**Hand-over note: customer visit, shaft-turning shop**

The customer loads heavy blanks into a lathe with a hoist and loses time on every part. They want a heavy two-axis truss gantry robot: side to side and up and down, no third axis. We expect to sell 60 a year to similar shops.

**Handling**
- 100 kg at the tool, gripper included.
- Tool travel at least 2.0 m across and 1.0 m up, going down to 0.55 m above the floor or lower.
- 1.8 m/s across and 0.9 m/s vertically, each reached within 1.2 s.
- Returns to a taught place within 0.1 mm, approached from the same side.
- Two shifts a day.

**Site**
- Straddles a conveyor housing 2.1 m wide and 1.5 m high, behind the working plane.
- At most 3.9 m long, and 3.9 m high with the tool raised.
- At most 1,000 kg. The floor takes M20 anchors, but is up to 8 mm out of level across the span.
- 10 to 35 °C, coolant mist, some chips. The cell is fenced.
- 400 V three-phase, 4 kW of motor power; air at 6 bar.

**Gripper**
- Their grippers have four M12 screws on 240 x 140 mm, and a 10 mm and an 8 mm pin 240 mm apart on the centre line. They need air and one signal lead.

**Safety**
- The load stays up when power fails.
- A fitter can secure the raised tool mechanically.
- A controller that has lost its position must not drive either axis into its end at full speed.

**Us**
- Works cost under €22,000, without cabinet and gripper.
- We are steel fabricators and machine builders. Our gantry mill covers 1.8 m in one clamping, and our tumbler takes pieces up to 300 mm.

## Design

**What hangs on the beam**

1. **Loads.** I allow 55 kg for the vertical ram and 88 kg for the carriage with its drives. With 100 kg of payload, 243 kg travels along the beam: 2.38 kN. The vertical axis lifts 155 kg, or 1,520 N. With the motor rotors' inertia, the drives accelerate the equivalent of 275 kg across and 245 kg vertically. I design for 2 m/s².

**A frame that straddles the conveyor**

2. **Two columns, not one.** A single column with a cantilever beam leaves more floor free. With the load 2.2 m out, a 350 x 250 x 8 mm tube (I = 96 x 10⁶ mm⁴) sags FL³/3EI = 0.42 mm, and the sag changes along the travel. On two columns 2,930 mm apart it sags FL³/48EI = 0.06 mm.

3. **Carriage on the front face.** Hung underneath, the 320 mm ram housing would leave 1,400 mm below a beam at 1,720 mm, too little for the conveyor. In front, the load twists the beam, which a closed box resists well.

4. **Walls of 8 mm.** Walls of 12 mm in beam and columns would add about 185 kg and take the robot past 1,000 kg. The columns are 200 mm square. Even as free cantilevers, the pair sways only 0.06 mm under the 490 N that accelerates the carriage.

5. **Levelling under the beam.** Six M20 screws in each column's cap plate jack the beam; four M16 bolts clamp it. Raised by 10 mm, the bolts still have one diameter of thread. Shimming the base plates would take longer on site.

**Straight seats on a crooked tube**

6. **Welded pads.** A structural tube isn't flat, and milling its 8 mm wall would thin it. Pads 12 mm thick carry the rails and rack. They are welded, stress-relieved with the beam and then milled. Each line is two 1,600 mm lengths, so the mill reaches each in one clamping. The upper rail and the rack get milled shoulders; the lower rail is dialled in from the upper.

7. **One rail size.** Eight identical size 30 blocks serve both axes, which helps the price. The X rails are 160 mm apart. With all the weight at the ram's axis, 120 mm in front of the rails, and only the left pair carrying it, a block sees 2,384 x 120 / 160 = 1.8 kN of pull or push.

**A ram that slides through its housing**

8. **One length, not telescopic.** A telescopic ram stays lower but needs a second set of guides. The plain ram's chain tops out at about 3.46 m, so I keep it simple. Its length is 1,120 travel + 60 overtravel + 320 housing + 140 stop blocks and pads = 1,640 mm.

9. **Aluminium extrusion.** The 110 x 100 mm section weighs about 20 kg. In steel it would weigh 58 kg and add a quarter to the holding force. One extrusion gives the cable way, screw ports and T-slots. Over 25 K the aluminium grows 1,500 x 25 x 11 x 10⁻⁶ = 0.4 mm more than the steel rack, so a single dowel locates the rack, in its middle.

10. **Fitted housing.** The right blocks sit against a shoulder in their side plate. Ground plates fill the measured gaps behind the left blocks, so no pair of plates has to hold a tight width.

**Moving and holding**

11. **Rack and pinion.** A ball screw with a 36 mm core and 2.5 m between fixed ends whirls at about 1,600 rpm. With a 40 mm lead it would have to turn at 2,700 rpm for 1.8 m/s. Both axes use the same 30-tooth module 2 pinion, 200 mm a turn. The X rack's teeth face down, where chips don't settle in them.

| | Across | Vertical |
|---|---|---|
| Servo | 1.5 kW, 4.8 N m | 2.5 kW, 8 N m |
| Reducer | 5:1 | 10:1 |
| Speed at 3,000 rpm | 2.0 m/s | 1.0 m/s |
| Thrust needed at 2 m/s² | 550 N | 1,520 + 490 = 2,010 N |
| Thrust, rated / peak | 710 / 2,140 N | 2,380 / 7,130 N |
| Pinion torque, peak / reducer limit | 68 / 250 N m | 227 / 280 N m |

12. **Output bearings.** Both pinions overhang their bearings, but Z's carries over three times the thrust, so its reducer has two taper roller bearings. The front one takes about 6 kN at rated thrust: (53/6)^(10/3) million turns, or over 60,000 h at 300 rpm.

13. **Brakes and lock.** The loaded ram asks 1,520 x 0.0318 / 10 = 4.8 N m of a 15 N m motor brake. X has a brake too: without one, a power failure at speed would let the carriage coast into a buffer that isn't sized for that. Its spring-applied 20 N m hold back 20 x 5 / 0.0318 = 3,140 N. Biting after 40 ms, they stop the carriage from 2 m/s in 80 + 175 = 255 mm, and from the start of the slow zone the buffer is 330 mm away. The reducer then carries 100 of its 250 N m. For service, a 12 mm plunger enters one of eight holes in the ram, 150 mm apart. Its shear stress is 1,520 / 113 = 13 MPa. Bending governs, with 1,520 x 8.5 / 170 = 76 MPa, which is little for a hardened pin.

14. **Slow zones.** Buffers able to take a full-speed run would be long. Instead, a flag and switch mark the last 300 mm on X and 120 mm on Z, and a separate monitor trips above 500 or 200 mm/s toward that end. X stops from 2 m/s in 280 of the 330 mm to its buffer. Z, falling onto its brake from 1 m/s, stops in 105 of 150 mm.

**Leads and oil**

15. Leads enter at sockets on the left column, rise inside it and end at a bulkhead in the beam, where the chain's leads, except earth, plug in. Nine lines, air and earth included, run through the X chain. The X brake's two cores share its motor's lead. The thickest is 9.5 mm and bends at 80 mm, 8.4 diameters, against 7.5 allowed. Air and signals continue through the Z chain and down inside the ram. A pump oils all eight blocks and a felt pinion on each rack.

**Making sixty a year**

- Columns and beam: sawn S235 tube, with laser-cut plates, gussets and ribs; welded and painted. No moulds or castings.
- Carriage, side, front, reducer and tool plates: milled aluminium 6061, anodised.
- Housing end plates and ram cap: laser-cut steel, zinc-plated.
- Stop brackets, strikers, adjuster bars and lock block: milled steel, zinc-plated.
- Ram: sawn extrusion in 6063. Rail seats, rack seat and ends are milled in one set-up.
- Trays, chain bracket and chain support: laser-cut and folded sheet. Pieces over 300 mm have their exposed edges chamfered or filed, since the tumbler can't take them.
- Housing dowel holes are reamed through the screwed-up plates, which then stay together as a set.
- Bought: rails, blocks, racks, pinions, reducers, servos, chains, switches, lubrication.

**Putting it together, and getting back in**

1. Stand and anchor the columns; lay, level and clamp the beam.
2. Fit rails, rack, blocks and carriage, then the lock.
3. Screw the built ram to the right side plate and lock it. Grind the fitting plates to the gaps and screw up the left blocks.
4. Lead out the oil lines and close the housing.
5. Set each drive's mesh with its adjuster screw; fit the motors.
6. Add stops, trays, chains and leads. Test Z's brake before drawing the lock.

The X felt pinion comes out to the front with its drive in place. Chain leads are changed through a hand hole in the beam's back.

**Against the brief**

- Payload 100 kg: met on drive thrust and brake torque; guide loads with an off-centre payload are to be tested.
- Travel: met, 2,300 x 1,120 mm; lowest tool face 470 mm.
- Speed: met, 2.0 and 1.0 m/s, each within 1.0 s, except toward an end inside its slow zone.
- Return within 0.1 mm: to be tested at a steady temperature; not shown across 10 to 35 °C (see Temperature). The ram's aluminium alone lets the lowered payload sway about 0.4 mm during X acceleration, so the controller must wait for it to settle.
- Two shifts: met by calculation for the Z output bearings; the life of the X reducer, guides and racks is to be tested.
- Conveyor: met, 2,380 mm between base plates and 1,710 mm under the carriage.
- Envelope: met, 3,480 mm long, about 3.46 m high.
- Mass: met by estimate, 860 kg.
- M20 anchors: met, eight in each base. The robot must not stand without them.
- Floor 8 mm out: met, 10 mm of jacking.
- Supply: met, 4.0 kW of motors; air at 6 bar is piped to the tool.
- Gripper pattern, air and signal: met.
- Power failure: met by calculation. Z's brake holds the load, and X's stops the carriage from full speed short of the buffer; each brake is tested, X's from full speed.
- Mechanical lock: met, at eight heights of the tool face from 540 to 1,590 mm.
- Lost position: met by calculation, with the speed monitor in the cabinet; stopping distances to be tested. The buffers alone don't take a full-speed run.
- Temperature: met for the rack's fixing, whose end screws shift 0.2 mm and have 0.3 mm of play. The return to a taught place is open: over 25 K the 780 mm of aluminium between the rack's dowel and the tool face grow 0.45 mm, and the steel frame grows too. Before release, the net drift has to be worked out, temperature sensors added to the ram and frame, and a correction that follows them put into the controller. Mist and chips: to be tested. Rails and racks are open, protected only by wipers and oil.
- €22,000: not costed. Stock tube, shared rail and pinion sizes, milled pads and the single-length ram serve it.
- Accepted drawback: a spare housing plate must be reamed to suit its set.

design.py (build123d, millimetres) builds the pieces and their assembly, and ends with product, the parts list, where each made piece names the folder of its shop programs. Its other words: bodies: what moves as one, the first standing still; joins: how the copies of a body hold; joints: a tree, each at 0 in the pose drawn; loops: pins that close a linkage; couples: gears, screws, belts and cables; cables: drawn only; order: each copy with the way it comes from, and how far; show: about six seconds of the product at work; stands: false if it is held, hung or bolted down; mounted: what a wall, door or bench holds; carries: the load of its use; yearly: how many are made in a year; spec: the ratings, loads, sizes and flows of such a product; drives: what moves each axis; tools: tool points with their payload; tolerances: datums, sizes and fits that matter, by piece. Part 1 of 4:

FILE: design.py
"""Heavy two-axis truss gantry robot: two columns, a box beam, a carriage (X) and a ram (Z), both driven by rack and pinion."""

import functools
import math
from typing import NamedTuple

from build123d import *


# ------------------------------------------------------------------ sizes

# Columns
COLUMN_X, COLUMN, COLUMN_WALL, COLUMN_R, COLUMN_L = 1465, 200, 8, 16, 1660
BASE, PLATE_T, PLATE_R = 550, 20, 5
ANCHOR_D, ANCHOR_AT, DRAIN_D = 24, 235, 20  # for M20 floor anchors
GUSSET_T, WELD_CLIP = 15, 12
GUSSET = dict(wide=110, high=225, toe=85, top=45)
RIB, RIB_X = dict(wide=102, high=98, toe=32, top=10), 62
CAP_W, CAP_D = 320, 420
LEVEL_X, LEVEL_Y, LEVEL_SCREW_L = 132, 182, 70
CLAMP_X, CLAMP_Y = 110, 135  # the bolts keep one diameter of thread with the beam jacked up by 10
CABLE_WAY_D = 80
SOCKET_Z, SOCKET_PITCH, SOCKET_GROUPS, SOCKET_PLATE = 420, 40, 100, (130, 230, 10)
EARTH_STUD_Z, STRAP_X, STRAP_Z = 570, -1533, (1550, 1790)  # the earth strap runs from the column's back to the beam's
CAP_Z = PLATE_T + COLUMN_L

# Beam
BEAM_L, BEAM_D, BEAM_H, BEAM_R = 3208, 350, 250, 20
BEAM_WALL = 8
END_CAP_T, END_CAP_INSET = 6, 4  # a corner weld all round fills this step, takes in the cut edges of tube and cap, and is dressed before painting
STIFFENER_X, STIFFENER_CLIP, BULKHEAD_T = 1320, 25, 10
STIFFENER_GAP = 5  # welded to the tube's floor and front wall; clear of its roof and back, for its tolerance and its seam
BEAM_RIB, BEAM_RIB_T, BEAM_RIB_PITCH = [(-6, 0), (28, 0), (28, 4), (8, 23), (0, 23), (0, BEAM_R), (-6, BEAM_R)], 10, 104
HATCH, HATCH_COVER, HATCH_SCREWS = (220, 130, 15), (270, 180, 3), (246, 156)  # in the left end, for drawing the leads in
HAND_HOLE_X, HAND_HOLE_D = -1170, 130  # in the back, at the plugs of the chain's leads
PAD_L = 1600  # each pad is two butted lengths, and the beam is moved along the gantry mill's table between them
PAD_T, RAIL_PAD_W, RACK_PAD_W = 12, 42, 30  # PAD_T: over the highest spot of the tube's face, so that its bow only adds clearance
DATUM = (6, 3)  # a milled shoulder for a rail or rack: wide, high
TRAY_L, TRAY_W, TRAY_H, TRAY_T, TRAY_X, TRAY_Y = 1350, 170, 45, 2, 260, -65  # TRAY_X: the seam of its two lengths
GROMMET_X, GROMMET_D = -1048, 60
BEAM_Z = CAP_Z + 2 * PLATE_T + BEAM_H / 2
BEAM_TOP, BEAM_FACE = BEAM_Z + BEAM_H / 2, -BEAM_D / 2
PAD_FACE = BEAM_FACE - PAD_T

# Profile rail guide, size 30, low series (ISO 12090)
RAIL_W, RAIL_H, RAIL_PITCH, RAIL_SINK = 28, 23, 80, 12
BLOCK_W, BLOCK_L, BLOCK_BODY, BLOCK_H, BLOCK_GAP, BLOCK_HOLES = 60, 98, 70, 42, 10, 40
NIPPLE_L, NIPPLE_H = 12, 34
X_RAIL_L, X_RAIL_SCREWS, X_RAIL_STAGGER, X_RAIL_SPACING = 3120, 39, 20, 160
Z_RAIL_L, Z_RAIL_SCREWS = 1490, 19

# Helical racks and pinions, module 2 (DIN 867 profile)
MODULE, HELIX, PRESSURE, BACKLASH = 2, 19.528, 20, 0.08
PINION_TEETH, FELT_TEETH = 30, 18
RACK, RACK_HOLE_Y = 24, 13  # square section; screws from the pitch line
X_RACK_TEETH, X_RACK_SCREWS, X_RACK_X = 402, 16, 95
Z_RACK_TEETH, Z_RACK_SCREWS, Z_RACK_PITCH = 225, 12, 125
X_PITCH_Z, RACK_DOWEL_END = 1867, 33
PINION_L, PINION_FACE, PINION_HUB, PINION_RECESS, PINION_CLEAR = 55, 25, 50, (43, 7.5), 2
PINION_WASHER, HUB_FILLET, CORNER_R = (42, 7.5), 1, 0.5
SHAFT_D, SHOULDER, SHAFT_END, KEY, KEYWAY_TO = 32, 30, 77, (40, 10, 8), 19.3  # DIN 6885 A
FELT_W, FELT_COLLAR, X_FELT_X, Z_FELT_Z = 20, 20, -28, 1765
FELT_OIL_WAY, FELT_PORT, FELT_PORT_UP = 2.5, (7, 22), 15  # the Z axle's push-in port for 4 mm tube lies past the tip of its screw
FELT_WINDOW, FELT_HOLDER, FELT_HOLDER_X, FELT_HOLDER_SCREW = 44, (60, 46, 6), -6, (-29, 13)  # from the felt's axis
TOOTH_PITCH = math.pi * MODULE / math.cos(math.radians(HELIX))
TOOTH_SLANT = math.tan(math.radians(HELIX))
FLANK = math.tan(math.radians(PRESSURE)) / math.cos(math.radians(HELIX))
PINION_R, FELT_R = (n * TOOTH_PITCH / math.tau for n in (PINION_TEETH, FELT_TEETH))
X_RACK_L, Z_RACK_L = round(X_RACK_TEETH * TOOTH_PITCH), round(Z_RACK_TEETH * TOOTH_PITCH)
RACK_PAD_Z = X_PITCH_Z - MODULE + RACK_PAD_W / 2

X_RANGE, Z_RANGE = (-1190, 1110), (-70, 1050)
# Each end has a slow zone, marked by a long flag. While its switch is on, the speed monitor trips above 500 mm/s (X) or 200 mm/s (Z) toward that end,
# whatever position the controller believes. With the payload and the rotors, X moves 275 kg and Z 245 kg:
#   X, 10 ms and then peak thrust       from 2000 mm/s in 280 mm of the 330 to the buffer   from 500 mm/s in 21 mm of the 25 after the limit switch
#   X, 40 ms and then the brake         from 2000 mm/s in 255 mm of the 330 to the buffer   when the power fails
#   Z down, 40 ms and then the brake    from 1000 mm/s in 105 mm of the 150 to the pads     from 200 mm/s in 21 mm of the 25 after the limit switch
X_SLOW, Z_SLOW, TO_SWITCH, TO_BUFFER = 300, 120, 5, 30  # before and past each end of the range
BUFFER_X, BUFFER_Z, BUFFER_D, BUFFER_L, BUFFER_UP = 1300, 1826, 50, 40, 26
STOP_L, STOP_W, STOP_H, STOP_BASE, STOP_WALL, STOP_RIB, STOP_R = 80, 58, 50, 12, 16, 14, 6.5
BUFFER_STUD, STOP_SCREW_X, STOP_SCREWS = 13, 50, (36, 34)
STRIKER = (24, 50, 40)
FLAG, SLOW_FLAG, RAM_FLAG, SWITCH_L, SWITCH_GAP = (55, 16, 8), (360, 16, 8), (160, 12, 5), 85, 2
X_SWITCH_AT = ((10, 1850), (-40, 1800), (10, 1800))  # slow zones and home on a track of their own, left limit, right limit
Z_SWITCH_Y = -358

# Carriage
CARRIAGE_LEFT, CARRIAGE_RIGHT, CARRIAGE_BOTTOM, CARRIAGE_TOP, CARRIAGE_T = -337, 180, 1710, 1975, 25
X_BLOCK_X = (-251, 114)  # they stay on the rails even with a buffer crushed flat
HOUSING_Z, HOUSING_H, WALL_T, END_PLATE_T = 1875, 320, 20, 10
HOUSING_SCREW_Z, HOUSING_DOWEL_Z = (-138, -35, 35, 138), (-86, 86)
END_PLATE_SCREW_Y, END_PLATE_CLEAR = (-69, 0), 3  # from the ram's axis
Z_BLOCK_SPACING, BLOCK_SHOULDER, MESH_TRAVEL, CARRIAGE_STEP_R = 198, 5, 5.5, 11
SPARE_HOLES = {6: ((-409, 1990), (-409, 1760)), 8: ((-359, 2013), (-359, 1943))}  # y and z of the threads for accessories in the right side plate
X_DRIVE_X, Z_DRIVE_Z = 98, 1935
ADJUSTER, ADJUSTER_GAP, ADJUSTER_SCREWS = (120, 15, 20), 5, 100
HOUSING_TOP = HOUSING_Z + HOUSING_H / 2
CARRIAGE_BACK = PAD_FACE - BLOCK_H
CARRIAGE_FACE = CARRIAGE_BACK - CARRIAGE_T
X_DRIVE_Z = X_PITCH_Z - PINION_R

# Ram
RAM_X, RAM_Y, RAM_W, RAM_D, RAM_L = -220, -319, 110, 100, 1640
RAM_SIDE_WALL, RAM_WALL, RAM_PORT, RAM_PORT_BOSS, RAM_DOWEL = 12, 6, (36, 38), (15, 13), (48, 42)
RAIL_SEAT, RAIL_SEAT_W = 3, 29  # a groove in each side; the rail lies against its rear flank
RAM_SPARE_HOLE = (-26, 770)
SEAT_H, Z_PITCH_X = 12, 21  # the rack's seat, and its pitch line from the ram's axis
SLOT_MOUTH, SLOT_LIP, SLOT_W, SLOT_H, STRIP = 10, 6, 20.6, 10, (20, 8)
RAM_BLOCK, RAM_BLOCK_SCREWS = (100, 60, 48), (52, 30)
RAM_PAD, RAM_PAD_SCREW = (44, 96, 10), (-12, 38)
PAD_SLEEVE = (6.4, 8, RAM_PAD[2])  # the screws clamp these, and not the rubber
TOOL_Z, TOOL, RAM_CAP_T = 540, (280, 180, 25), 10
TOOL_WAY, TOOL_WAY_D = (62, -70), 20
TOOL_SCREWS, TOOL_DOWELS, RAM_CAP_WINDOW = (240, 140), (10, 8), (24, 40)
TOOL_PORT_PITCH, TOOL_PORT_UP = 34, 30  # in the ram's back, clear of the tool
RAM_FOOT = TOOL_Z + TOOL[2]
RAM_TOP, RAM_MID = RAM_FOOT + RAM_L, RAM_FOOT + RAM_L / 2
Z_RACK_Z, SEAT_Y = RAM_FOOT + 5 + Z_RACK_L / 2, RAM_Y - RAM_D / 2 - SEAT_H
Z_DRIVE_X = RAM_X + Z_PITCH_X - PINION_R
STRIP_L = RAM_L - 1  # the tool plate and the cap keep the nut strips in place
HOUSING_IN = RAM_W / 2 + BLOCK_H
HOUSING_OUT = HOUSING_IN + WALL_T
FRONT_BACK = SEAT_Y - PINION_CLEAR - PINION_L - SHOULDER + 2 * WALL_T
SIDE_D, SIDE_H, SIDE_Y = CARRIAGE_FACE - FRONT_BACK, HOUSING_H - 2 * END_PLATE_T, (CARRIAGE_FACE + FRONT_BACK) / 2

# Service lock: a plunger in the left side plate enters one of a row of holes in the ram, and holds it with the Z drive off
LOCK_Y, LOCK_HOLE, LOCK_HOLES, LOCK_PITCH = RAM_Y + 36, (13, 10), 8, 150
LOCK_BLOCK, LOCK_SCREW, LOCK_WINDOW = (38, 84, 39), (-7, 32), 36
LOCK_PIN_D, LOCK_STROKE, LOCK_HEX, LOCK_KNOB = 12, 12, (22, 12), (31, 25)

# Chain bracket and support, folded from sheet
SHEET_T, BRACKET_T = 3, 6
BRACKET_X, BRACKET_W, BRACKET_REACH, BRACKET_TAB, BRACKET_SIDE, BRACKET_LIP, BRACKET_RELIEF = 122, 56, 229, 18, 35, 28, 14
BRACKET_SIDE_TOP, BRACKET_LIP_FROM = 124, 18
SUPPORT_X, SUPPORT_D, SUPPORT_FRONT, SUPPORT_REAR = -10, 96, 92, 60
SUPPORT_BOTTOM, SUPPORT_REAR_FROM, SUPPORT_TOP, SUPPORT_RELIEF = 1873, 1985, 2390, 8
SUPPORT_WINDOW, SUPPORT_WINDOW_Z, SUPPORT_SCREWS = (46, 22), (2226, 2322), (56, 18)
FOOT, FOOT_Z = (67, 88, 40), (1893, 1948)
SUPPORT_Y = CARRIAGE_FACE - SUPPORT_D / 2

# Oil and wiring on the carriage
MANIFOLD, MANIFOLD_PITCH, X_MANIFOLD, Z_MANIFOLD = (76, 20, 14), 12, (-150, 2012), (-416, 1840)  # both outside: above the beam, and on the left side plate
PUMP_Y, PUMP_Z, OIL_SLOT_Y, OIL_SLOT, OIL_HOLE = -301, 1758, -390, (52, 16), (-92, 1945)
BANJO_PORT = (18, 5)
PORTS, PORT_PITCH, DISTRIBUTOR, DISTRIBUTOR_X = 8, 18, (30, 180, 20), -44
TOP_CLAMP_X, SIDE_CLAMP_Y, CLAMP_LANE, CLAMP_UP = 15, (-385, -319), 11, 10
LEAD_BRACKET, LEAD_BRACKET_PITCH, LEAD_BRACKET_SCREWS = (50, 64, 10), 140, 32  # on the carriage plate's top edge, behind the ram
LEAD_BRACKET_Y = CARRIAGE_FACE + LEAD_BRACKET[1] / 2
EARTH_X, LUG_T, LUG_BARREL = 62, 1, (12, 16)
CONTACT_WASHER, TRAY_WASHER = (6.4, 11, 0.7), (4.3, 8, 0.5)
LEADS = (6, 9.5, 7.5, 9.5, 6, 7.5, 7.5, 7.5, 8)  # earth, X motor, X encoder, Z motor, Z brake, Z encoder, switches, tool signals, air
BUNDLE_PITCH, Z_LANES = 13, (-10, 10)
X_LANES = tuple(BUNDLE_PITCH * (k - 4) for k in range(len(LEADS)))
BUNDLE = [(u * BUNDLE_PITCH, v * BUNDLE_PITCH) for v in (-1.5, -0.5, 0.5, 1.5) for u in (0.5, -0.5)]  # all but the earth lead, two by four


class Drive(NamedTuple):
    """A reducer plate, a planetary reducer and a servo motor. Lengths run from each flange toward the motor's tail."""
    ratio: int
    plate: tuple  # across and along its slots
    slots: tuple
    frame: float
    pilot: float
    circle: float
    body: float
    square: float
    split: float  # housing to motor adapter
    adapter: float
    flange: float
    length: float
    motor: float
    motor_pilot: float
    motor_circle: float
    motor_screw: int
    motor_shaft: float
    motor_length: float
    brake: float
    nose: float  # from the output flange toward the pinion
    window: float  # in the plate behind the reducer plate
    tapered: bool  # taper roller bearings on the output


# The two servo motors, on 130 and 100 mm flanges
X_DRIVE = Drive(ratio=5, plate=(150, 200), slots=(106, 164), frame=120, pilot=110, circle=130, body=112, square=14, split=135, adapter=138, flange=146, length=238,
                motor=130, motor_pilot=110, motor_circle=145, motor_screw=8, motor_shaft=55, motor_length=202, brake=42, nose=12, window=76, tapered=False)
Z_DRIVE = Drive(ratio=10, plate=(190, 160), slots=(162, 94), frame=102, pilot=90, circle=120, body=98, square=52, split=75, adapter=100, flange=104, length=150,
                motor=100, motor_pilot=95, motor_circle=115, motor_screw=6, motor_shaft=45, motor_length=230, brake=42, nose=28, window=96, tapered=True)
# Output bearings: 6008 on X. Z carries the load on two 32008 X (C 53 kN, C0 71 kN) back to back, whose pressure centres are 46 apart and 63 from the mesh:
# the front one takes 6 kN at rated thrust, for over 70,000 h, and 18 kN at the peak
BALL_BEARING, TAPER_BEARING, BEARING_NUT = (40, 68, 15), (40, 68, 19), (52, 5)
PLANET_D, PLANET_W, REDUCER_FLANGE, ADAPTER_FLANGE, MOTOR_FLANGE, MOTOR_CAP, MOTOR_SHAFT_D, MOTOR_SOCKET = 36, 20, 14, 18, 12, 30, 22, (24, 18)


class Chain(NamedTuple):
    """A drag chain. The link next to its fixed end never lifts; the others leave that one along x, bend toward y, and come back to (reach, gap)."""
    name: str
    pitch: float
    high: float
    wide: float
    cheek: float
    pin: float
    radius: float
    links: int
    end: float
    reach: float
    gap: float
    lanes: tuple
    leads: tuple


X_CHAIN_FIXED, X_CHAIN_MOVING, X_CHAIN_PITCH, X_CHAIN_H = -905, 155, 89, 64
Z_CHAIN_FIXED, Z_CHAIN_X, Z_CHAIN_PITCH, Z_CHAIN_H, Z_CHAIN_END = 2310, -234, 55, 50, 62
CHAIN_FLOOR, CHAIN_FLANGE, CHAIN_RELIEF = 6, (92, 8), (8, 20)
X_CHAIN = Chain("X", pitch=X_CHAIN_PITCH, high=X_CHAIN_H, wide=150, cheek=12, pin=26, radius=80, links=27, end=100,
                reach=X_CHAIN_MOVING - X_CHAIN_FIXED - X_CHAIN_PITCH, gap=160, lanes=X_LANES, leads=LEADS)
Z_CHAIN = Chain("Z", pitch=Z_CHAIN_PITCH, high=Z_CHAIN_H, wide=84, cheek=9, pin=20, radius=80, links=23, end=Z_CHAIN_END,
                reach=RAM_TOP + RAM_CAP_T + Z_CHAIN_END - Z_CHAIN_FIXED - Z_CHAIN_PITCH, gap=SUPPORT_X - SHEET_T - Z_CHAIN_H / 2 - Z_CHAIN_X,
                lanes=Z_LANES, leads=LEADS[-2:])
X_CHAIN_SCREWS, Z_CHAIN_SCREWS, Z_FLANGE_SCREWS = (65, 70), (54, 40), 76  # from the pivot, and apart
LOWER_RUN = BEAM_TOP + TRAY_T + X_CHAIN_H / 2
UPPER_RUN = LOWER_RUN + X_CHAIN.gap
BRACKET_H = UPPER_RUN - X_CHAIN_H / 2 - CARRIAGE_TOP

# Metric screws: class 10.9 or better. Every one without a lock nut goes in with medium thread locker, except those on contact washers.
PITCH = {4: 0.7, 5: 0.8, 6: 1, 8: 1.25, 10: 1.5, 12: 1.75, 16: 2, 20: 2.5}
CLEAR = {4: 4.5, 5: 5.5, 6: 6.6, 8: 9, 10: 11, 16: 18}
CAP_HEAD = {4: 7, 5: 8.5, 6: 10, 8: 13}
COUNTERBORE = {4: 8, 5: 10, 6: 11, 8: 14}
HEX_KEY = {4: 3, 5: 4, 6: 5, 8: 6, 10: 8}
FLATS = {4: 7, 6: 10, 8: 13, 12: 18, 16: 24, 20: 30}
SUNK_HEAD, LEAD_IN, DRILL_POINT = 2.24, 0.5, 0.3
EDGE_BREAK = 0.3  # on cut edges that a hand meets: by chamfer mill or tumbler, and by file where neither reaches; not drawn
PRESS = 0.02  # an m6 dowel is pressed into a hole reamed this much under size; the mating hole is H7. Reamed holes are plugged for anodising and plating

# ------------------------------------------------------------------ frames and patterns

ON = (Align.CENTER, Align.CENTER, Align.MIN)
UNDER = (Align.CENTER, Align.CENTER, Align.MAX)


def facing(x_dir, z_dir):
    return lambda x=0, y=0, z=0: Plane((x, y, z), x_dir, z_dir).location


up, down = facing((1, 0, 0), (0, 0, 1)), facing((1, 0, 0), (0, 0, -1))
front, back = facing((1, 0, 0), (0, -1, 0)), facing((-1, 0, 0), (0, 1, 0))
right, left = facing((0, 1, 0), (1, 0, 0)), facing((0, -1, 0), (-1, 0, 0))


def spin(angle):
    return Rot(0, 0, angle)


def spots(face, points):
    return [face * Pos(u, v) for u, v in points]


def row(face, count, pitch):
    return spots(face, [((k - (count - 1) / 2) * pitch, 0) for k in range(count)])


def corners(face, wide, high):
    return spots(face, [(u * wide / 2, v * high / 2) for u in (-1, 1) for v in (-1, 1)])


def on_circle(face, diameter):
    return corners(face, diameter / math.sqrt(2), diameter / math.sqrt(2))


def each(places, inner):
    return [a * b for a in places for b in inner]


def raised(places, by):
    return each(places, [up(z=by)])


def reversed_at(places, by):
    return each(places, [down(z=by)])


def within(place, places):
    """Places of the product, in the coordinates of the piece that stands at place."""
    return each([place.inverse()], places)


# Where the main pieces stand
COLUMNS = [up(-COLUMN_X), up(COLUMN_X)]
BEAM_AT = up(z=BEAM_Z)
SOCKET_PLATE_AT = back(-COLUMN_X, COLUMN / 2, SOCKET_Z)
X_RAILS = [front(0, PAD_FACE, BEAM_Z) * spin(a) * Pos(0, X_RAIL_SPACING / 2) for a in (0, 180)]
X_RACK_AT = front(X_RACK_X, PAD_FACE, X_PITCH_Z)
RAIL_PADS = each(X_RAILS, row(up(z=-PAD_T), 2, PAD_L))
RACK_PADS = row(front(0, BEAM_FACE, RACK_PAD_Z), 2, PAD_L)
STOPS = [front(0, BEAM_FACE, BUFFER_Z) * spin(a) * Pos(BUFFER_X + BUFFER_L, 0) for a in (180, 0)]
X_FLAGS = [front(x + end + way * (TO_SWITCH + FLAG[0] / 2), BEAM_FACE, z) for (x, z), end, way in zip(X_SWITCH_AT[1:], X_RANGE, (-1, 1))]
SLOW_FLAGS = [front(X_SWITCH_AT[0][0] + end + way * (SLOW_FLAG[0] / 2 - X_SLOW), BEAM_FACE, X_SWITCH_AT[0][1]) for end, way in zip(X_RANGE, (-1, 1))]
HATCH_AT = left(-BEAM_L / 2 - END_CAP_T, 0, BEAM_Z)
HAND_HOLE_AT = back(HAND_HOLE_X, BEAM_D / 2, BEAM_Z)
BULKHEAD_AT, STIFFENER_AT = (right(x, -STIFFENER_GAP / 2, BEAM_Z - STIFFENER_GAP / 2) for x in (-STIFFENER_X - BULKHEAD_T, STIFFENER_X))
TRAYS = row(up(TRAY_X, TRAY_Y, BEAM_TOP), 2, TRAY_L)
CARRIAGE_AT = front((CARRIAGE_LEFT + CARRIAGE_RIGHT) / 2, CARRIAGE_BACK, (CARRIAGE_BOTTOM + HOUSING_TOP) / 2)
X_BLOCKS = [front(x, PAD_FACE, BEAM_Z + v * X_RAIL_SPACING / 2) * spin(a) for x, a in zip(X_BLOCK_X, (0, 180)) for v in (1, -1)]
STRIKERS = [back(way * (BUFFER_X - TO_BUFFER - STRIKER[0] / 2) - end, CARRIAGE_BACK, BUFFER_Z) for end, way in zip(X_RANGE, (-1, 1))]
LEFT_SIDE_AT, RIGHT_SIDE_AT = left(RAM_X - HOUSING_IN, SIDE_Y, HOUSING_Z), left(RAM_X + HOUSING_OUT, SIDE_Y, HOUSING_Z)
LOCK_AT = right(RAM_X - HOUSING_IN, LOCK_Y, HOUSING_Z)
FRONT_AT = front(RAM_X, FRONT_BACK, HOUSING_Z)
END_PLATES = [up(RAM_X, RAM_Y, HOUSING_Z + SIDE_H / 2), down(RAM_X, RAM_Y, HOUSING_Z - SIDE_H / 2)]
X_DRIVE_AT = front(X_DRIVE_X, CARRIAGE_FACE - WALL_T, X_DRIVE_Z)
Z_DRIVE_AT = front(Z_DRIVE_X, FRONT_BACK - 2 * WALL_T, Z_DRIVE_Z)
X_PLATE_AT, Z_PLATE_AT = X_DRIVE_AT * up(z=-WALL_T), Z_DRIVE_AT * up(z=-WALL_T) * spin(-90)  # their y points at the rack
ADJUSTERS = [at * Pos(0, -drive.plate[1] / 2 - ADJUSTER_GAP - ADJUSTER[1] / 2) for at, drive in ((X_PLATE_AT, X_DRIVE), (Z_PLATE_AT, Z_DRIVE))]
FELT_AXLES = [back(X_FELT_X, CARRIAGE_BACK, X_PITCH_Z - FELT_R), back(RAM_X + Z_PITCH_X - FELT_R, FRONT_BACK, Z_FELT_Z)]
FELT_HOLDER_AT = FELT_AXLES[0] * down(z=-CARRIAGE_T) * spin(180)
MANIFOLDS = [back(X_MANIFOLD[0], CARRIAGE_BACK, X_MANIFOLD[1]), left(RAM_X - HOUSING_OUT, *Z_MANIFOLD) * spin(-90)]
X_SWITCHES = [front(x, CARRIAGE_FACE, z) for x, z in X_SWITCH_AT]
Z_SWITCHES = row(left(RAM_X - HOUSING_OUT, Z_SWITCH_Y, HOUSING_Z) * spin(-90), 3, Z_SLOW + TO_SWITCH)  # lower slow zone; both limits; upper slow zone and home, with the tool raised
PUMP_AT = left(RAM_X - HOUSING_OUT, PUMP_Y, PUMP_Z)
LEAD_BRACKETS = row(up(RAM_X, LEAD_BRACKET_Y, HOUSING_TOP), 2, LEAD_BRACKET_PITCH)
CABLE_CLAMPS = [up(TOP_CLAMP_X, CARRIAGE_BACK - CARRIAGE_T / 2, CARRIAGE_TOP), *(left(RAM_X - HOUSING_OUT, y, Z_DRIVE_Z) * spin(90) for y in SIDE_CLAMP_Y),
                *each(LEAD_BRACKETS, [up(z=LEAD_BRACKET[2]) * spin(-90)])]
BRACKET_AT = back(BRACKET_X, CARRIAGE_BACK, CARRIAGE_TOP)
SUPPORT_AT = left(SUPPORT_X, SUPPORT_Y, SUPPORT_BOTTOM)
FOOT_X = SUPPORT_X - SHEET_T - FOOT[0] / 2
FEET = [up(FOOT_X, CARRIAGE_FACE - FOOT[1] / 2, z - FOOT[2] / 2) for z in FOOT_Z]
EARTH_AT = up(EARTH_X, CARRIAGE_BACK - CARRIAGE_T / 2, CARRIAGE_TOP) * spin(180)
EARTH_STUD_AT = back(-COLUMN_X, COLUMN / 2, EARTH_STUD_Z)
STRAP_ENDS = [back(STRAP_X, deep / 2, z) for deep, z in zip((COLUMN, BEAM_D), STRAP_Z)]
TRAY_EARTH_AT = up(GROMMET_X - GROMMET_D / 2, TRAY_Y + X_LANES[0], BEAM_TOP)
DISTRIBUTOR_AT = back(DISTRIBUTOR_X, CARRIAGE_FACE, UPPER_RUN - (PORTS - 1) * PORT_PITCH / 2)
RAM_AT, TOOL_AT, RAM_CAP_AT = (up(RAM_X, RAM_Y, z) for z in (RAM_FOOT, TOOL_Z, RAM_TOP))
RAM_SIDES = [left(RAM_X - RAM_W / 2, RAM_Y), right(RAM_X + RAM_W / 2, RAM_Y)]
Z_RAILS = each(RAM_SIDES, [Pos(0, RAM_MID, -RAIL_SEAT) * spin(90)])
Z_BLOCKS = each(RAM_SIDES, [Pos(0, HOUSING_Z + v * Z_BLOCK_SPACING / 2, -RAIL_SEAT) * spin(-90 * v) for v in (1, -1)])
Z_RACK_AT = front(RAM_X + Z_PITCH_X, SEAT_Y, Z_RACK_Z) * spin(-90)
Z_FLAGS = [left(RAM_X - RAM_W / 2, Z_SWITCH_Y, HOUSING_Z - end + way * (TO_SWITCH + RAM_FLAG[0] / 2)) * spin(90) for end, way in zip(Z_RANGE, (1, -1))]
LOCK_SEATS = [left(RAM_X - RAM_W / 2, LOCK_Y, HOUSING_Z - k * LOCK_PITCH) for k in range(LOCK_HOLES)]
RAM_BLOCKS = [side * Pos(0, RAM_MID) * spin(a) * Pos(0, (RAM_BLOCK[1] - RAM_L) / 2) for a in (0, 180) for side in RAM_SIDES]  # two below, two above
RAM_PADS = each(RAM_BLOCKS, [back(0, RAM_BLOCK[1] / 2, RAM_BLOCK[2] / 2) * spin(90)])
X_CHAIN_AT = front(X_CHAIN_FIXED, TRAY_Y, LOWER_RUN)
Z_CHAIN_AT = front(Z_CHAIN_X + Z_CHAIN.gap, SUPPORT_Y, Z_CHAIN_FIXED) * spin(90)

# Screw and dowel patterns. Each place lies in the joint face, and points from the tapped piece toward the screw's head.
ANCHORS = spots(up(z=PLATE_T), [(u * ANCHOR_AT, v * ANCHOR_AT) for u in (-1, 0, 1) for v in (-1, 0, 1) if u or v])
LEVELLING = spots(up(), [(u * LEVEL_X, v * LEVEL_Y) for u in (-1, 1) for v in (-1, 0, 1)])
CLAMPING = corners(up(), 2 * CLAMP_X, 2 * CLAMP_Y)
SOCKET_WINDOWS = spots(up(), [(0, v * SOCKET_GROUPS / 2) for v in (-1, 1)])
SOCKETS = each(SOCKET_WINDOWS, [p for v in (-1, 1) for p in row(up(0, v * SOCKET_PITCH / 2), 2, SOCKET_PITCH)])  # in the order of the leads
BULKHEAD_SOCKETS = spots(up(z=BULKHEAD_T), [(at.position.Y, at.position.X) for at in SOCKETS])
SOCKET_PLATE_FIX, HATCH_FIX = corners(up(), SOCKET_PLATE[0] - 24, SOCKET_PLATE[1] - 24), corners(up(), *HATCH_SCREWS)
X_RAIL_FIX, Z_RAIL_FIX = row(up(-X_RAIL_STAGGER), X_RAIL_SCREWS, RAIL_PITCH), row(up(), Z_RAIL_SCREWS, RAIL_PITCH)
PAD_FIX = row(up(X_RAIL_STAGGER, 0, PAD_T), PAD_L // RAIL_PITCH, RAIL_PITCH)
DATUM_PINS = [back(x, CARRIAGE_BACK, BEAM_Z + (X_RAIL_SPACING + BLOCK_W + 6) / 2) for x in X_BLOCK_X]  # they rest on the upper blocks and square the carriage to the beam
X_RACK_FIX, Z_RACK_FIX = row(up(0, RACK_HOLE_Y), X_RACK_SCREWS, X_RACK_L / X_RACK_SCREWS), row(up(0, RACK_HOLE_Y), Z_RACK_SCREWS, Z_RACK_PITCH)
RACK_DOWELS = each(row(up(0, RACK_HOLE_Y), 2, X_RACK_L / 2), row(up(), 2, X_RACK_L / 2 - 2 * RACK_DOWEL_END))  # reamed through the rack's pilot holes, with the rack against its shoulder and its joint set by a gauge rack
Z_RACK_DOWELS = [up(0, RACK_HOLE_Y)]  # also reamed through the rack; only one, in the middle, as the aluminium ram grows more with warmth than the rack
STOP_FIX, STOP_DOWELS = corners(up(STOP_SCREW_X), *STOP_SCREWS), row(up(STOP_SCREW_X) * spin(90), 2, STOP_SCREWS[1])
FLAG_FIX, STRIKER_FIX = row(up(), 2, RAM_FLAG[0] - 40), row(spin(90), 2, 26)
TRAY_FIX = [p for v in (-45, 45) for p in row(up(0, v), 3, 500)]
BLOCK_FIX = corners(up(z=BLOCK_H), BLOCK_HOLES, BLOCK_HOLES)
ADJUSTER_FIX, MANIFOLD_FIX = row(up(), 2, ADJUSTER_SCREWS), row(up(0, 5), 2, 4 * MANIFOLD_PITCH)
OIL_INLET, OIL_OUTLETS = right(MANIFOLD[0] / 2, -4, BLOCK_H - NIPPLE_H), row(front(0, -MANIFOLD[1] / 2, BLOCK_H - NIPPLE_H), 5, MANIFOLD_PITCH)
LOCK_FIX, FELT_HOLDER_FIX = (spots(up(), [(u, -v), (u, v)]) for u, v in (LOCK_SCREW, FELT_HOLDER_SCREW))
PUMP_FIX, CABLE_CLAMP_FIX, DISTRIBUTOR_FIX = row(up(0, 18), 2, 76), row(up(), 2, 44), row(spin(90), 2, 164)
BRACKET_FIX = row(up((BRACKET_RELIEF + BRACKET_W) / 2, -BRACKET_TAB / 2), 2, 22)
LEAD_BRACKET_FIX = row(up(0, (CARRIAGE_T - LEAD_BRACKET[1]) / 2), 2, LEAD_BRACKET_SCREWS)
RAM_BLOCK_FIX = corners(up(), *RAM_BLOCK_SCREWS)
RAM_BLOCK_END = front(0, -RAM_BLOCK[1] / 2, RAM_BLOCK[2] / 2)
RAM_PAD_FIX = spots(up(), [(RAM_PAD_SCREW[0], v * RAM_PAD_SCREW[1]) for v in (-1, 1)])


def along_walls(face, heights):
    return spots(face, [(u * (HOUSING_IN + WALL_T / 2), v) for u in (-1, 1) for v in heights])


FRONT_FIX, FRONT_DOWELS = along_walls(FRONT_AT, HOUSING_SCREW_Z), along_walls(FRONT_AT, HOUSING_DOWEL_Z)  # the left wall's first
REAR_FIX, REAR_DOWELS = reversed_at(FRONT_FIX, -SIDE_D), reversed_at(FRONT_DOWELS, -SIDE_D)
END_PLATE_FIX = along_walls(END_PLATES[0], END_PLATE_SCREW_Y)
END_PLATE_FIX += reversed_at(END_PLATE_FIX, -SIDE_H)
X_PLATE_FIX, Z_PLATE_FIX = corners(X_PLATE_AT, *X_DRIVE.slots), corners(Z_PLATE_AT, *Z_DRIVE.slots)
FOOT_FIX = [p for z in FOOT_Z for p in row(front(FOOT_X - 10, CARRIAGE_FACE, z), 2, 22)]
SUPPORT_FIX = [p for z in FOOT_Z for p in corners(right(SUPPORT_X - SHEET_T, SUPPORT_Y, z), *SUPPORT_SCREWS)]
FELT_FIX, FELT_GRIP = reversed_at(FELT_AXLES[1:], 0), 13
TOOL_FIX = corners(down(RAM_X, RAM_Y, RAM_FOOT), 2 * RAM_PORT[0], 2 * RAM_PORT[1]) + each(RAM_BLOCKS[:2], [RAM_BLOCK_END])
RAM_CAP_FIX = corners(RAM_CAP_AT, 2 * RAM_PORT[0], 2 * RAM_PORT[1]) + each(RAM_BLOCKS[2:], [RAM_BLOCK_END])
RAM_DOWELS = row(down(RAM_X, RAM_Y + RAM_DOWEL[1], RAM_FOOT), 2, 2 * RAM_DOWEL[0])
TOOL_PORTS = [back(RAM_X, RAM_Y + RAM_D / 2, RAM_FOOT + TOOL_PORT_UP) * spin(a) * Pos(TOOL_PORT_PITCH / 2, 0) for a in (0, 180)]
X_FIXED_FIX = row(up(X_CHAIN_FIXED - X_CHAIN_SCREWS[0], TRAY_Y, BEAM_TOP) * spin(90), 2, X_CHAIN_SCREWS[1])
X_MOVING_FIX = row(up(X_CHAIN_MOVING - X_CHAIN_SCREWS[0], TRAY_Y, CARRIAGE_TOP + BRACKET_H) * spin(90), 2, X_CHAIN_SCREWS[1])
Z_FIXED_FIX = row(right(SUPPORT_X - SHEET_T, SUPPORT_Y, Z_CHAIN_FIXED - Z_CHAIN_SCREWS[0]), 2, Z_CHAIN_SCREWS[1])
Z_MOVING_AT = up(Z_CHAIN_X, SUPPORT_Y, RAM_TOP + RAM_CAP_T)
Z_MOVING_FIX = row(Z_MOVING_AT, 2, Z_FLANGE_SCREWS)
GROMMET_AT = up(GROMMET_X, TRAY_Y, BEAM_TOP + TRAY_T)

# ------------------------------------------------------------------ hole tables


class Holes(NamedTuple):
    """One line of a piece's hole table. Each place lies in the hole's mouth and points out of it."""
    kind: str
    d: float
    places: list
    depth: float
    blind: bool = False
    mouth: float = 0  # diameter of the counterbore or countersink
    sink: float = 0  # depth of the counterbore
    pitch: float = 0
    together: bool = False  # drilled and reamed through the mating piece, with the two screwed together

    @property
    def drill(self):
        return {"tap": round(self.d - self.pitch + 0.01, 1), "ream": round(self.d - 0.2, 1)}.get(self.kind, self.d)

    @property
    def drilled(self):
        return self.depth + self.blind * 3 * self.pitch


def plain(d, places, depth, blind=False):
    return Holes("drill", d, places, depth, blind)


def clearance(m, places, depth):
    return Holes("drill", CLEAR[m], raised(places, depth), depth)


def counterbored(m, places, depth, sink):
    return Holes("counterbore", CLEAR[m], raised(places, depth), depth, mouth=COUNTERBORE[m], sink=sink)


def countersunk(m, places, depth):
    return Holes("countersink", CLEAR[m], raised(places, depth), depth, mouth=SUNK_HEAD * m)


def tapped(m, places, depth, blind=False, pitch=None):
    return Holes("tap", m, places, depth, blind, pitch=pitch or PITCH[m])


def reamed(d, places, depth, blind=False, together=False):
    return Holes("ream", d, places, depth, blind, together=together)


def table(place, *lines):
    """A hole table whose places are given in the product."""
    return [line._replace(places=within(place, line.places)) for line in lines]


def cut_holes(lines):
    for line in lines:
        with Locations(*line.places):
            if line.kind == "counterbore":
                Cylinder(line.mouth / 2, line.sink, align=UNDER, mode=Mode.SUBTRACT)
            if line.kind in ("countersink", "ream"):
                mouth = line.mouth or line.d + 2 * LEAD_IN
                Cone(line.d / 2, mouth / 2, (mouth - line.d) / 2, align=UNDER, mode=Mode.SUBTRACT)
            Cylinder(line.d / 2, line.depth, align=UNDER, mode=Mode.SUBTRACT)
            if line.drilled > line.depth:
                Cylinder(line.drill / 2, line.drilled, align=UNDER, mode=Mode.SUBTRACT)
            if line.kind != "tap" and line.blind:
                with Locations((0, 0, -line.depth)):
                    Cone(0, line.drill / 2, DRILL_POINT * line.drill, align=UNDER, mode=Mode.SUBTRACT)


def side_holes(k):
    """What the left (0) and the right (1) side plate share."""
    four, two = slice(4 * k, 4 * k + 4), slice(2 * k, 2 * k + 2)
    return [counterbored(8, each(Z_BLOCKS[two], BLOCK_FIX), WALL_T + RAIL_SEAT, 8)._replace(depth=WALL_T + k * RAIL_SEAT),
            tapped(8, FRONT_FIX[four] + REAR_FIX[four], 17, blind=True),
            reamed(8 - PRESS, FRONT_DOWELS[two] + REAR_DOWELS[two], 15, blind=True, together=True),
            tapped(6, END_PLATE_FIX[:4][two] + END_PLATE_FIX[4:][two], 13, blind=True)]


def rack_pad_holes(at):
    def on_it(places):
        return [p for p in each([X_RACK_AT], places) if abs(p.position.X - at.position.X) < PAD_L / 2]

    return table(at, tapped(6, on_it(X_RACK_FIX), PAD_T), reamed(6 - PRESS, on_it(RACK_DOWELS), PAD_T, together=True))


HOLES = {
    "Base plate": [Holes("countersink", ANCHOR_D, ANCHORS, PLATE_T, mouth=ANCHOR_D + 2 * LEAD_IN)],
    "Cable column": table(COLUMNS[0] * up(z=PLATE_T), tapped(6, [*each([SOCKET_PLATE_AT], SOCKET_PLATE_FIX), EARTH_STUD_AT, STRAP_ENDS[0]], COLUMN_WALL),
                          plain(CABLE_WAY_D, each([SOCKET_PLATE_AT], SOCKET_WINDOWS), COLUMN_WALL)),
    "Cap plate": [tapped(20, raised(LEVELLING, PLATE_T), PLATE_T), clearance(16, CLAMPING, PLATE_T)],
    "Beam foot": [tapped(16, reversed_at(CLAMPING, 0), PLATE_T)],
    "Socket plate": [tapped(20, raised(SOCKETS, SOCKET_PLATE[2]), SOCKET_PLATE[2], pitch=1.5), clearance(6, SOCKET_PLATE_FIX, SOCKET_PLATE[2])],
    "Bulkhead": [tapped(20, BULKHEAD_SOCKETS, BULKHEAD_T, pitch=1.5)],
    "Hatch end cap": [tapped(6, raised(HATCH_FIX, END_CAP_T), END_CAP_T)],
    "Hatch cover": [clearance(6, HATCH_FIX, HATCH_COVER[2])],
    "Beam tube": table(
        BEAM_AT,
        tapped(8, raised(each(X_RAILS, X_RAIL_FIX), -PAD_T) + each(STOPS, STOP_FIX), BEAM_WALL),
        tapped(6, raised(each([X_RACK_AT], X_RACK_FIX), -PAD_T) + X_FIXED_FIX + each([HAND_HOLE_AT], HATCH_FIX) + [STRAP_ENDS[1], TRAY_EARTH_AT], BEAM_WALL),
        tapped(4, each(TRAYS, TRAY_FIX), BEAM_WALL),
        tapped(16, reversed_at(each(COLUMNS, CLAMPING), BEAM_Z - BEAM_H / 2), BEAM_WALL),
        reamed(8 - PRESS, each(STOPS, STOP_DOWELS), BEAM_WALL),
        reamed(6 - PRESS, raised(each([X_RACK_AT], RACK_DOWELS), -PAD_T), BEAM_WALL, together=True),
        plain(GROMMET_D, raised([GROMMET_AT], -TRAY_T), BEAM_WALL),
        plain(HAND_HOLE_D, [HAND_HOLE_AT], BEAM_WALL),
        plain(GROMMET_D, [down(-COLUMN_X, 0, BEAM_Z - BEAM_H / 2)], BEAM_WALL)),
    "Rail pad": [tapped(8, PAD_FIX, PAD_T)],
    "Lower rail pad": [tapped(8, PAD_FIX, PAD_T)],
    "Rack pad": rack_pad_holes(RACK_PADS[0]),
    "Right rack pad": rack_pad_holes(RACK_PADS[1]),
    "Stop bracket": [clearance(8, STOP_FIX, STOP_BASE), reamed(8, raised(STOP_DOWELS, STOP_BASE), STOP_BASE), tapped(10, [left(0, 0, BUFFER_UP)], BUFFER_STUD + 2.5, blind=True)],
    "Ram flag": [countersunk(4, FLAG_FIX, RAM_FLAG[2])],
    "Tray": [clearance(4, TRAY_FIX, TRAY_T)],
    "Feed tray": [clearance(4, TRAY_FIX, TRAY_T), *table(TRAYS[0], clearance(6, [*X_FIXED_FIX, TRAY_EARTH_AT], TRAY_T), plain(GROMMET_D, [GROMMET_AT], TRAY_T))],
    "Carriage plate": table(
        CARRIAGE_AT,
        counterbored(8, each(X_BLOCKS, BLOCK_FIX), CARRIAGE_T, 10),
        counterbored(8, REAR_FIX, CARRIAGE_T, 9),
        reamed(8, reversed_at(REAR_DOWELS, 0), CARRIAGE_T),
        tapped(8, X_PLATE_FIX + FOOT_FIX, CARRIAGE_T),
        tapped(8, each(STRIKERS, STRIKER_FIX), 17, blind=True),
        reamed(8 - PRESS, STRIKERS, 15, blind=True),
        reamed(6 - PRESS, DATUM_PINS, 13, blind=True),
        tapped(5, each([FELT_HOLDER_AT], FELT_HOLDER_FIX), 12, blind=True),
        plain(9, [front(OIL_HOLE[0], CARRIAGE_FACE, OIL_HOLE[1])], CARRIAGE_T),
        tapped(12, X_SWITCHES, CARRIAGE_T, pitch=1),
        tapped(6, each(ADJUSTERS[:1], ADJUSTER_FIX) + each([BRACKET_AT], BRACKET_FIX) + [EARTH_AT], 16, blind=True),
        tapped(6, each(LEAD_BRACKETS, LEAD_BRACKET_FIX), 12, blind=True),
        tapped(4, each(MANIFOLDS[:1], MANIFOLD_FIX) + each(CABLE_CLAMPS[:1], CABLE_CLAMP_FIX), 10, blind=True)),
    "Left side plate": table(
        LEFT_SIDE_AT, *side_holes(0),
        tapped(12, Z_SWITCHES, WALL_T, pitch=1),
        tapped(5, each([PUMP_AT], PUMP_FIX), 11, blind=True),
        tapped(4, each(CABLE_CLAMPS[1:3], CABLE_CLAMP_FIX) + each(MANIFOLDS[1:], MANIFOLD_FIX), 10, blind=True),
        counterbored(8, reversed_at(each([LOCK_AT], LOCK_FIX), 0), WALL_T, 9)),
    "Right side plate": table(RIGHT_SIDE_AT, *side_holes(1), *(tapped(m, [right(RAM_X + HOUSING_OUT, *p) for p in points], WALL_T + RAIL_SEAT) for m, points in SPARE_HOLES.items())),
    "Fitting plate": [clearance(8, raised(BLOCK_FIX, -BLOCK_H), RAIL_SEAT)],
    "Lock block": [tapped(20, [down()], LOCK_BLOCK[2], pitch=1.5), tapped(8, reversed_at(LOCK_FIX, 0), 17, blind=True)],
    "Felt holder": [clearance(6, [up()], FELT_HOLDER[2]), clearance(5, FELT_HOLDER_FIX, FELT_HOLDER[2])],
    "Lead bracket": [clearance(6, LEAD_BRACKET_FIX, LEAD_BRACKET[2]), *table(LEAD_BRACKETS[-1], tapped(4, each(CABLE_CLAMPS[-1:], CABLE_CLAMP_FIX), LEAD_BRACKET[2]))],
    "Front plate": table(
        FRONT_AT,
        counterbored(8, FRONT_FIX, WALL_T, 9),
        reamed(8, raised(FRONT_DOWELS, WALL_T), WALL_T),
        tapped(8, Z_PLATE_FIX, WALL_T),
        counterbored(6, FELT_FIX, WALL_T, WALL_T - FELT_GRIP),
        tapped(6, each(ADJUSTERS[1:], ADJUSTER_FIX), WALL_T)),
    "Top end plate": table(END_PLATES[0], countersunk(6, END_PLATE_FIX[:4], END_PLATE_T)),
    "Bottom end plate": table(END_PLATES[1], countersunk(6, END_PLATE_FIX[4:], END_PLATE_T)),
    "X reducer plate": [counterbored(8, on_circle(down(z=WALL_T), X_DRIVE.circle), WALL_T, 9)],
    "Z reducer plate": [counterbored(8, on_circle(down(z=WALL_T), Z_DRIVE.circle), WALL_T, 9)],
    "Adjuster bar": [counterbored(6, ADJUSTER_FIX, ADJUSTER[2], 7), tapped(8, [front(0, -ADJUSTER[1] / 2, ADJUSTER[2] / 2)], ADJUSTER[1])],
    "Striker": [counterbored(8, STRIKER_FIX, STRIKER[2], 9), reamed(8, [down()], 15, blind=True)],
    "Chain bracket": [clearance(6, BRACKET_FIX, BRACKET_T), *table(BRACKET_AT, plain(CLEAR[6], X_MOVING_FIX, BRACKET_T))],
    "Chain support": table(SUPPORT_AT, clearance(6, SUPPORT_FIX + Z_FIXED_FIX, SHEET_T), plain(CLEAR[4], each([DISTRIBUTOR_AT], DISTRIBUTOR_FIX), SHEET_T)),
    "Support foot": table(FEET[0], counterbored(8, FOOT_FIX[:2], FOOT[1], 14), tapped(6, SUPPORT_FIX[:4], 15, blind=True)),
    "Ram": table(
        RAM_AT,
        tapped(8, [*each(RAM_BLOCKS, RAM_BLOCK_FIX), RAM_SIDES[1] * Pos(*RAM_SPARE_HOLE)], RAM_SIDE_WALL),
        tapped(8, TOOL_FIX[:4] + RAM_CAP_FIX[:4], 24, blind=True),
        tapped(6, each([Z_RACK_AT], Z_RACK_FIX), 15, blind=True),
        tapped(4, each(Z_FLAGS, FLAG_FIX), 9, blind=True),
        tapped(20, TOOL_PORTS, RAM_WALL, pitch=1.5),
        reamed(6 - PRESS, RAM_DOWELS + each([Z_RACK_AT], Z_RACK_DOWELS), 12, blind=True, together=True),
        plain(LOCK_HOLE[0], LOCK_SEATS, LOCK_HOLE[1], blind=True)),
    "Rail nut strip": [tapped(8, raised(Z_RAIL_FIX, STRIP[1]), STRIP[1])],
    "Ram block": [counterbored(8, RAM_BLOCK_FIX, RAM_BLOCK[2], 10), tapped(8, [RAM_BLOCK_END], 24, blind=True),
                  *table(RAM_BLOCKS[0], tapped(6, each(RAM_PADS[:1], RAM_PAD_FIX), 12, blind=True))],
    "Ram pad": [plain(PAD_SLEEVE[1] - 0.3, raised(RAM_PAD_FIX, RAM_PAD[2]), RAM_PAD[2])],
    "Ram cap": table(RAM_CAP_AT, countersunk(8, RAM_CAP_FIX, RAM_CAP_T), tapped(6, Z_MOVING_FIX, RAM_CAP_T)),
    "Tool plate": [  # the tool face has four M12 and two H7 dowel holes of different sizes, so that a tool fits one way only
        tapped(12, corners(down(), *TOOL_SCREWS), TOOL[2]), *(reamed(d, [at], TOOL[2]) for d, at in zip(TOOL_DOWELS, row(down(), 2, TOOL_SCREWS[0]))),
        plain(TOOL_WAY_D, [up(*TOOL_WAY, TOOL[2])], TOOL[2]),
        *table(TOOL_AT, counterbored(8, TOOL_FIX, TOOL[2], 10), reamed(6, reversed_at(RAM_DOWELS, 0), TOOL[2]))],
}

# ------------------------------------------------------------------ made pieces: the frame

END_CAP = (BEAM_D - 2 * END_CAP_INSET, BEAM_H - 2 * END_CAP_INSET, BEAM_R - END_CAP_INSET)
RAIL_DATUM, RACK_DATUM = -RAIL_W / 2, RACK - RACK_PAD_W / 2
STIFFENER = (BEAM_D - 2 * BEAM_WALL - STIFFENER_GAP, BEAM_H - 2 * BEAM_WALL - STIFFENER_GAP)


def make_base_plate():
    with BuildPart() as plate:
        with BuildSketch():
            RectangleRounded(BASE, BASE, PLATE_R)
            Circle(DRAIN_D / 2, mode=Mode.SUBTRACT)  # drains the column
        extrude(amount=PLATE_T)
        cut_holes(HOLES["Base plate"])
    return plate.part


def make_column():
    with BuildPart() as tube:
        with BuildSketch():
            RectangleRounded(COLUMN, COLUMN, COLUMN_R)
            offset(amount=-COLUMN_WALL, mode=Mode.SUBTRACT)
        extrude(amount=COLUMN_L)
    return tube.part


def make_cable_column():
    with BuildPart() as tube:
        add(make_column())
        cut_holes(HOLES["Cable column"])  # the openings behind the sockets
    return tube.part


def gusset_outline(wide, high, toe, top):
    return [(WELD_CLIP, 0), (wide, 0), (wide, toe), (top, high), (0, high), (0, WELD_CLIP)]


def gusset(sizes):
    with BuildPart() as plate:
        with BuildSketch():
            Polygon(*gusset_outline(**sizes), align=None)
        extrude(amount=GUSSET_T)
    return plate.part


def make_foot_gusset():
    return gusset(GUSSET)


def make_cap_rib():
    return gusset(RIB)

def joint_plate(name):
    with BuildPart() as plate:
        with BuildSketch():
            RectangleRounded(CAP_W, CAP_D, PLATE_R)
            Circle(CABLE_WAY_D / 2, mode=Mode.SUBTRACT)
        extrude(amount=PLATE_T)
        cut_holes(HOLES[name])
    return plate.part


def make_cap_plate():
    return joint_plate("Cap plate")


def make_beam_foot():
    return joint_plate("Beam foot")


def make_socket_plate():
    with BuildPart() as plate:
        with BuildSketch():
            RectangleRounded(*SOCKET_PLATE[:2], PLATE_R)
        extrude(amount=SOCKET_PLATE[2])
        cut_holes(HOLES["Socket plate"])
    return plate.part


def make_beam_tube():  # the welded beam is stress-relieved at 600 C and straightened to 2 mm before its seats are milled
    with BuildPart() as tube:
        with BuildSketch(Plane.YZ):
            RectangleRounded(BEAM_D, BEAM_H, BEAM_R)
            offset(amount=-BEAM_WALL, mode=Mode.SUBTRACT)
        extrude(amount=BEAM_L / 2, both=True)
        cut_holes(HOLES["Beam tube"])
    return tube.part


def make_beam_end_cap():
    with BuildPart() as cap:
        with BuildSketch():
            RectangleRounded(*END_CAP)
        extrude(amount=END_CAP_T)
    return cap.part


def make_hatch_end_cap():
    with BuildPart() as cap:
        with BuildSketch():
            RectangleRounded(*END_CAP)
            RectangleRounded(*HATCH, mode=Mode.SUBTRACT)
        extrude(amount=END_CAP_T)
        cut_holes(HOLES["Hatch end cap"])
    return cap.part


def make_hatch_cover():
    with BuildPart() as cover:
        with BuildSketch():
            RectangleRounded(*HATCH_COVER[:2], 2 * PLATE_R)
        extrude(amount=HATCH_COVER[2])
        cut_holes(HOLES["Hatch cover"])
    return cover.part


def stiffener(thick, holes=()):
    with BuildPart() as plate:
        with BuildSketch() as outline:
            Rectangle(*STIFFENER)
            chamfer(outline.vertices(), STIFFENER_CLIP)
        extrude(amount=thick)
        cut_holes(holes)
    return plate.part


def make_beam_stiffener():
    return stiffener(END_CAP_T)


def make_bulkhead():  # the left stiffener: the fixed wiring ends in its sockets, and the chain's leads plug in there
    return stiffener(BULKHEAD_T, HOLES["Bulkhead"])


def make_beam_rib():
    with BuildPart() as rib:
        with BuildSketch():
            Polygon(*BEAM_RIB, align=None)
            with Locations((-BEAM_R, BEAM_R)):
                Circle(BEAM_R, mode=Mode.SUBTRACT)
        extrude(amount=BEAM_RIB_T)
    return rib.part


def drilled_bar(name, *size):
    with BuildPart() as bar:
        Box(*size, align=ON)
        cut_holes(HOLES.get(name, []))
    return bar.part


def shouldered_pad(name, wide, datum):
    """The shoulder stands from y = datum out to the nearer edge."""
    with BuildPart() as pad:
        Box(PAD_L, wide, PAD_T, align=ON)
        with Locations((0, (datum + math.copysign(wide / 2, datum)) / 2, PAD_T)):
            Box(PAD_L, wide / 2 - abs(datum), DATUM[1], align=ON)
        cut_holes(HOLES[name])
    return pad.part


def make_rail_pad():
    return shouldered_pad("Rail pad", RAIL_PAD_W, RAIL_DATUM)


def make_lower_rail_pad():  # no shoulder: its rail is dialled in from a block on the upper one
    return drilled_bar("Lower rail pad", PAD_L, RAIL_PAD_W, PAD_T)


def make_rack_pad():
    return shouldered_pad("Rack pad", RACK_PAD_W, RACK_DATUM)


def make_right_rack_pad():
    return shouldered_pad("Right rack pad", RACK_PAD_W, RACK_DATUM)


def make_flag():  # the beam's flags are welded on and milled with the seats, which keeps the switch gap
    return drilled_bar("Flag", *FLAG)


def make_slow_flag():
    return drilled_bar("Slow flag", *SLOW_FLAG)


STOP_OUTLINE = [(0, 0), (STOP_L, 0), (STOP_L, STOP_BASE + 4), (STOP_WALL + STOP_R, STOP_H), (0, STOP_H)]


def make_stop_bracket():
    with BuildPart() as bracket:
        with BuildSketch(Plane.XZ):
            Polygon(*STOP_OUTLINE, align=None)
        extrude(amount=STOP_W / 2, both=True)
        with BuildSketch(Plane.XZ.offset(STOP_RIB / 2), Plane.XZ.offset(-STOP_W / 2)):
            with Locations((STOP_WALL, STOP_BASE)):
                RectangleRounded(STOP_L, STOP_H, STOP_R, align=Align.MIN)
        extrude(amount=(STOP_W - STOP_RIB) / 2, mode=Mode.SUBTRACT)
        cut_holes(HOLES["Stop bracket"])
    return bracket.part


def folded(points, thickness):
    """The section of a folded sheet whose outside runs anticlockwise through the points. The inside radius is one thickness."""
    ways = [(Vector(b) - Vector(a)).normalized() for a, b in zip(points, points[1:])]
    inward = [Vector(), *(Vector(-w.Y, w.X) for w in ways), Vector()]
    inside = [Vector(p) + (a + b) * thickness for p, a, b in zip(points, inward, inward[1:])]
    with BuildSketch() as section:
        with BuildLine():
            FilletPolyline(*points, radius=2 * thickness)
            FilletPolyline(*inside, radius=thickness)
            Line(points[0], inside[0])
            Line(points[-1], inside[-1])
        make_face()
    return section.sketch
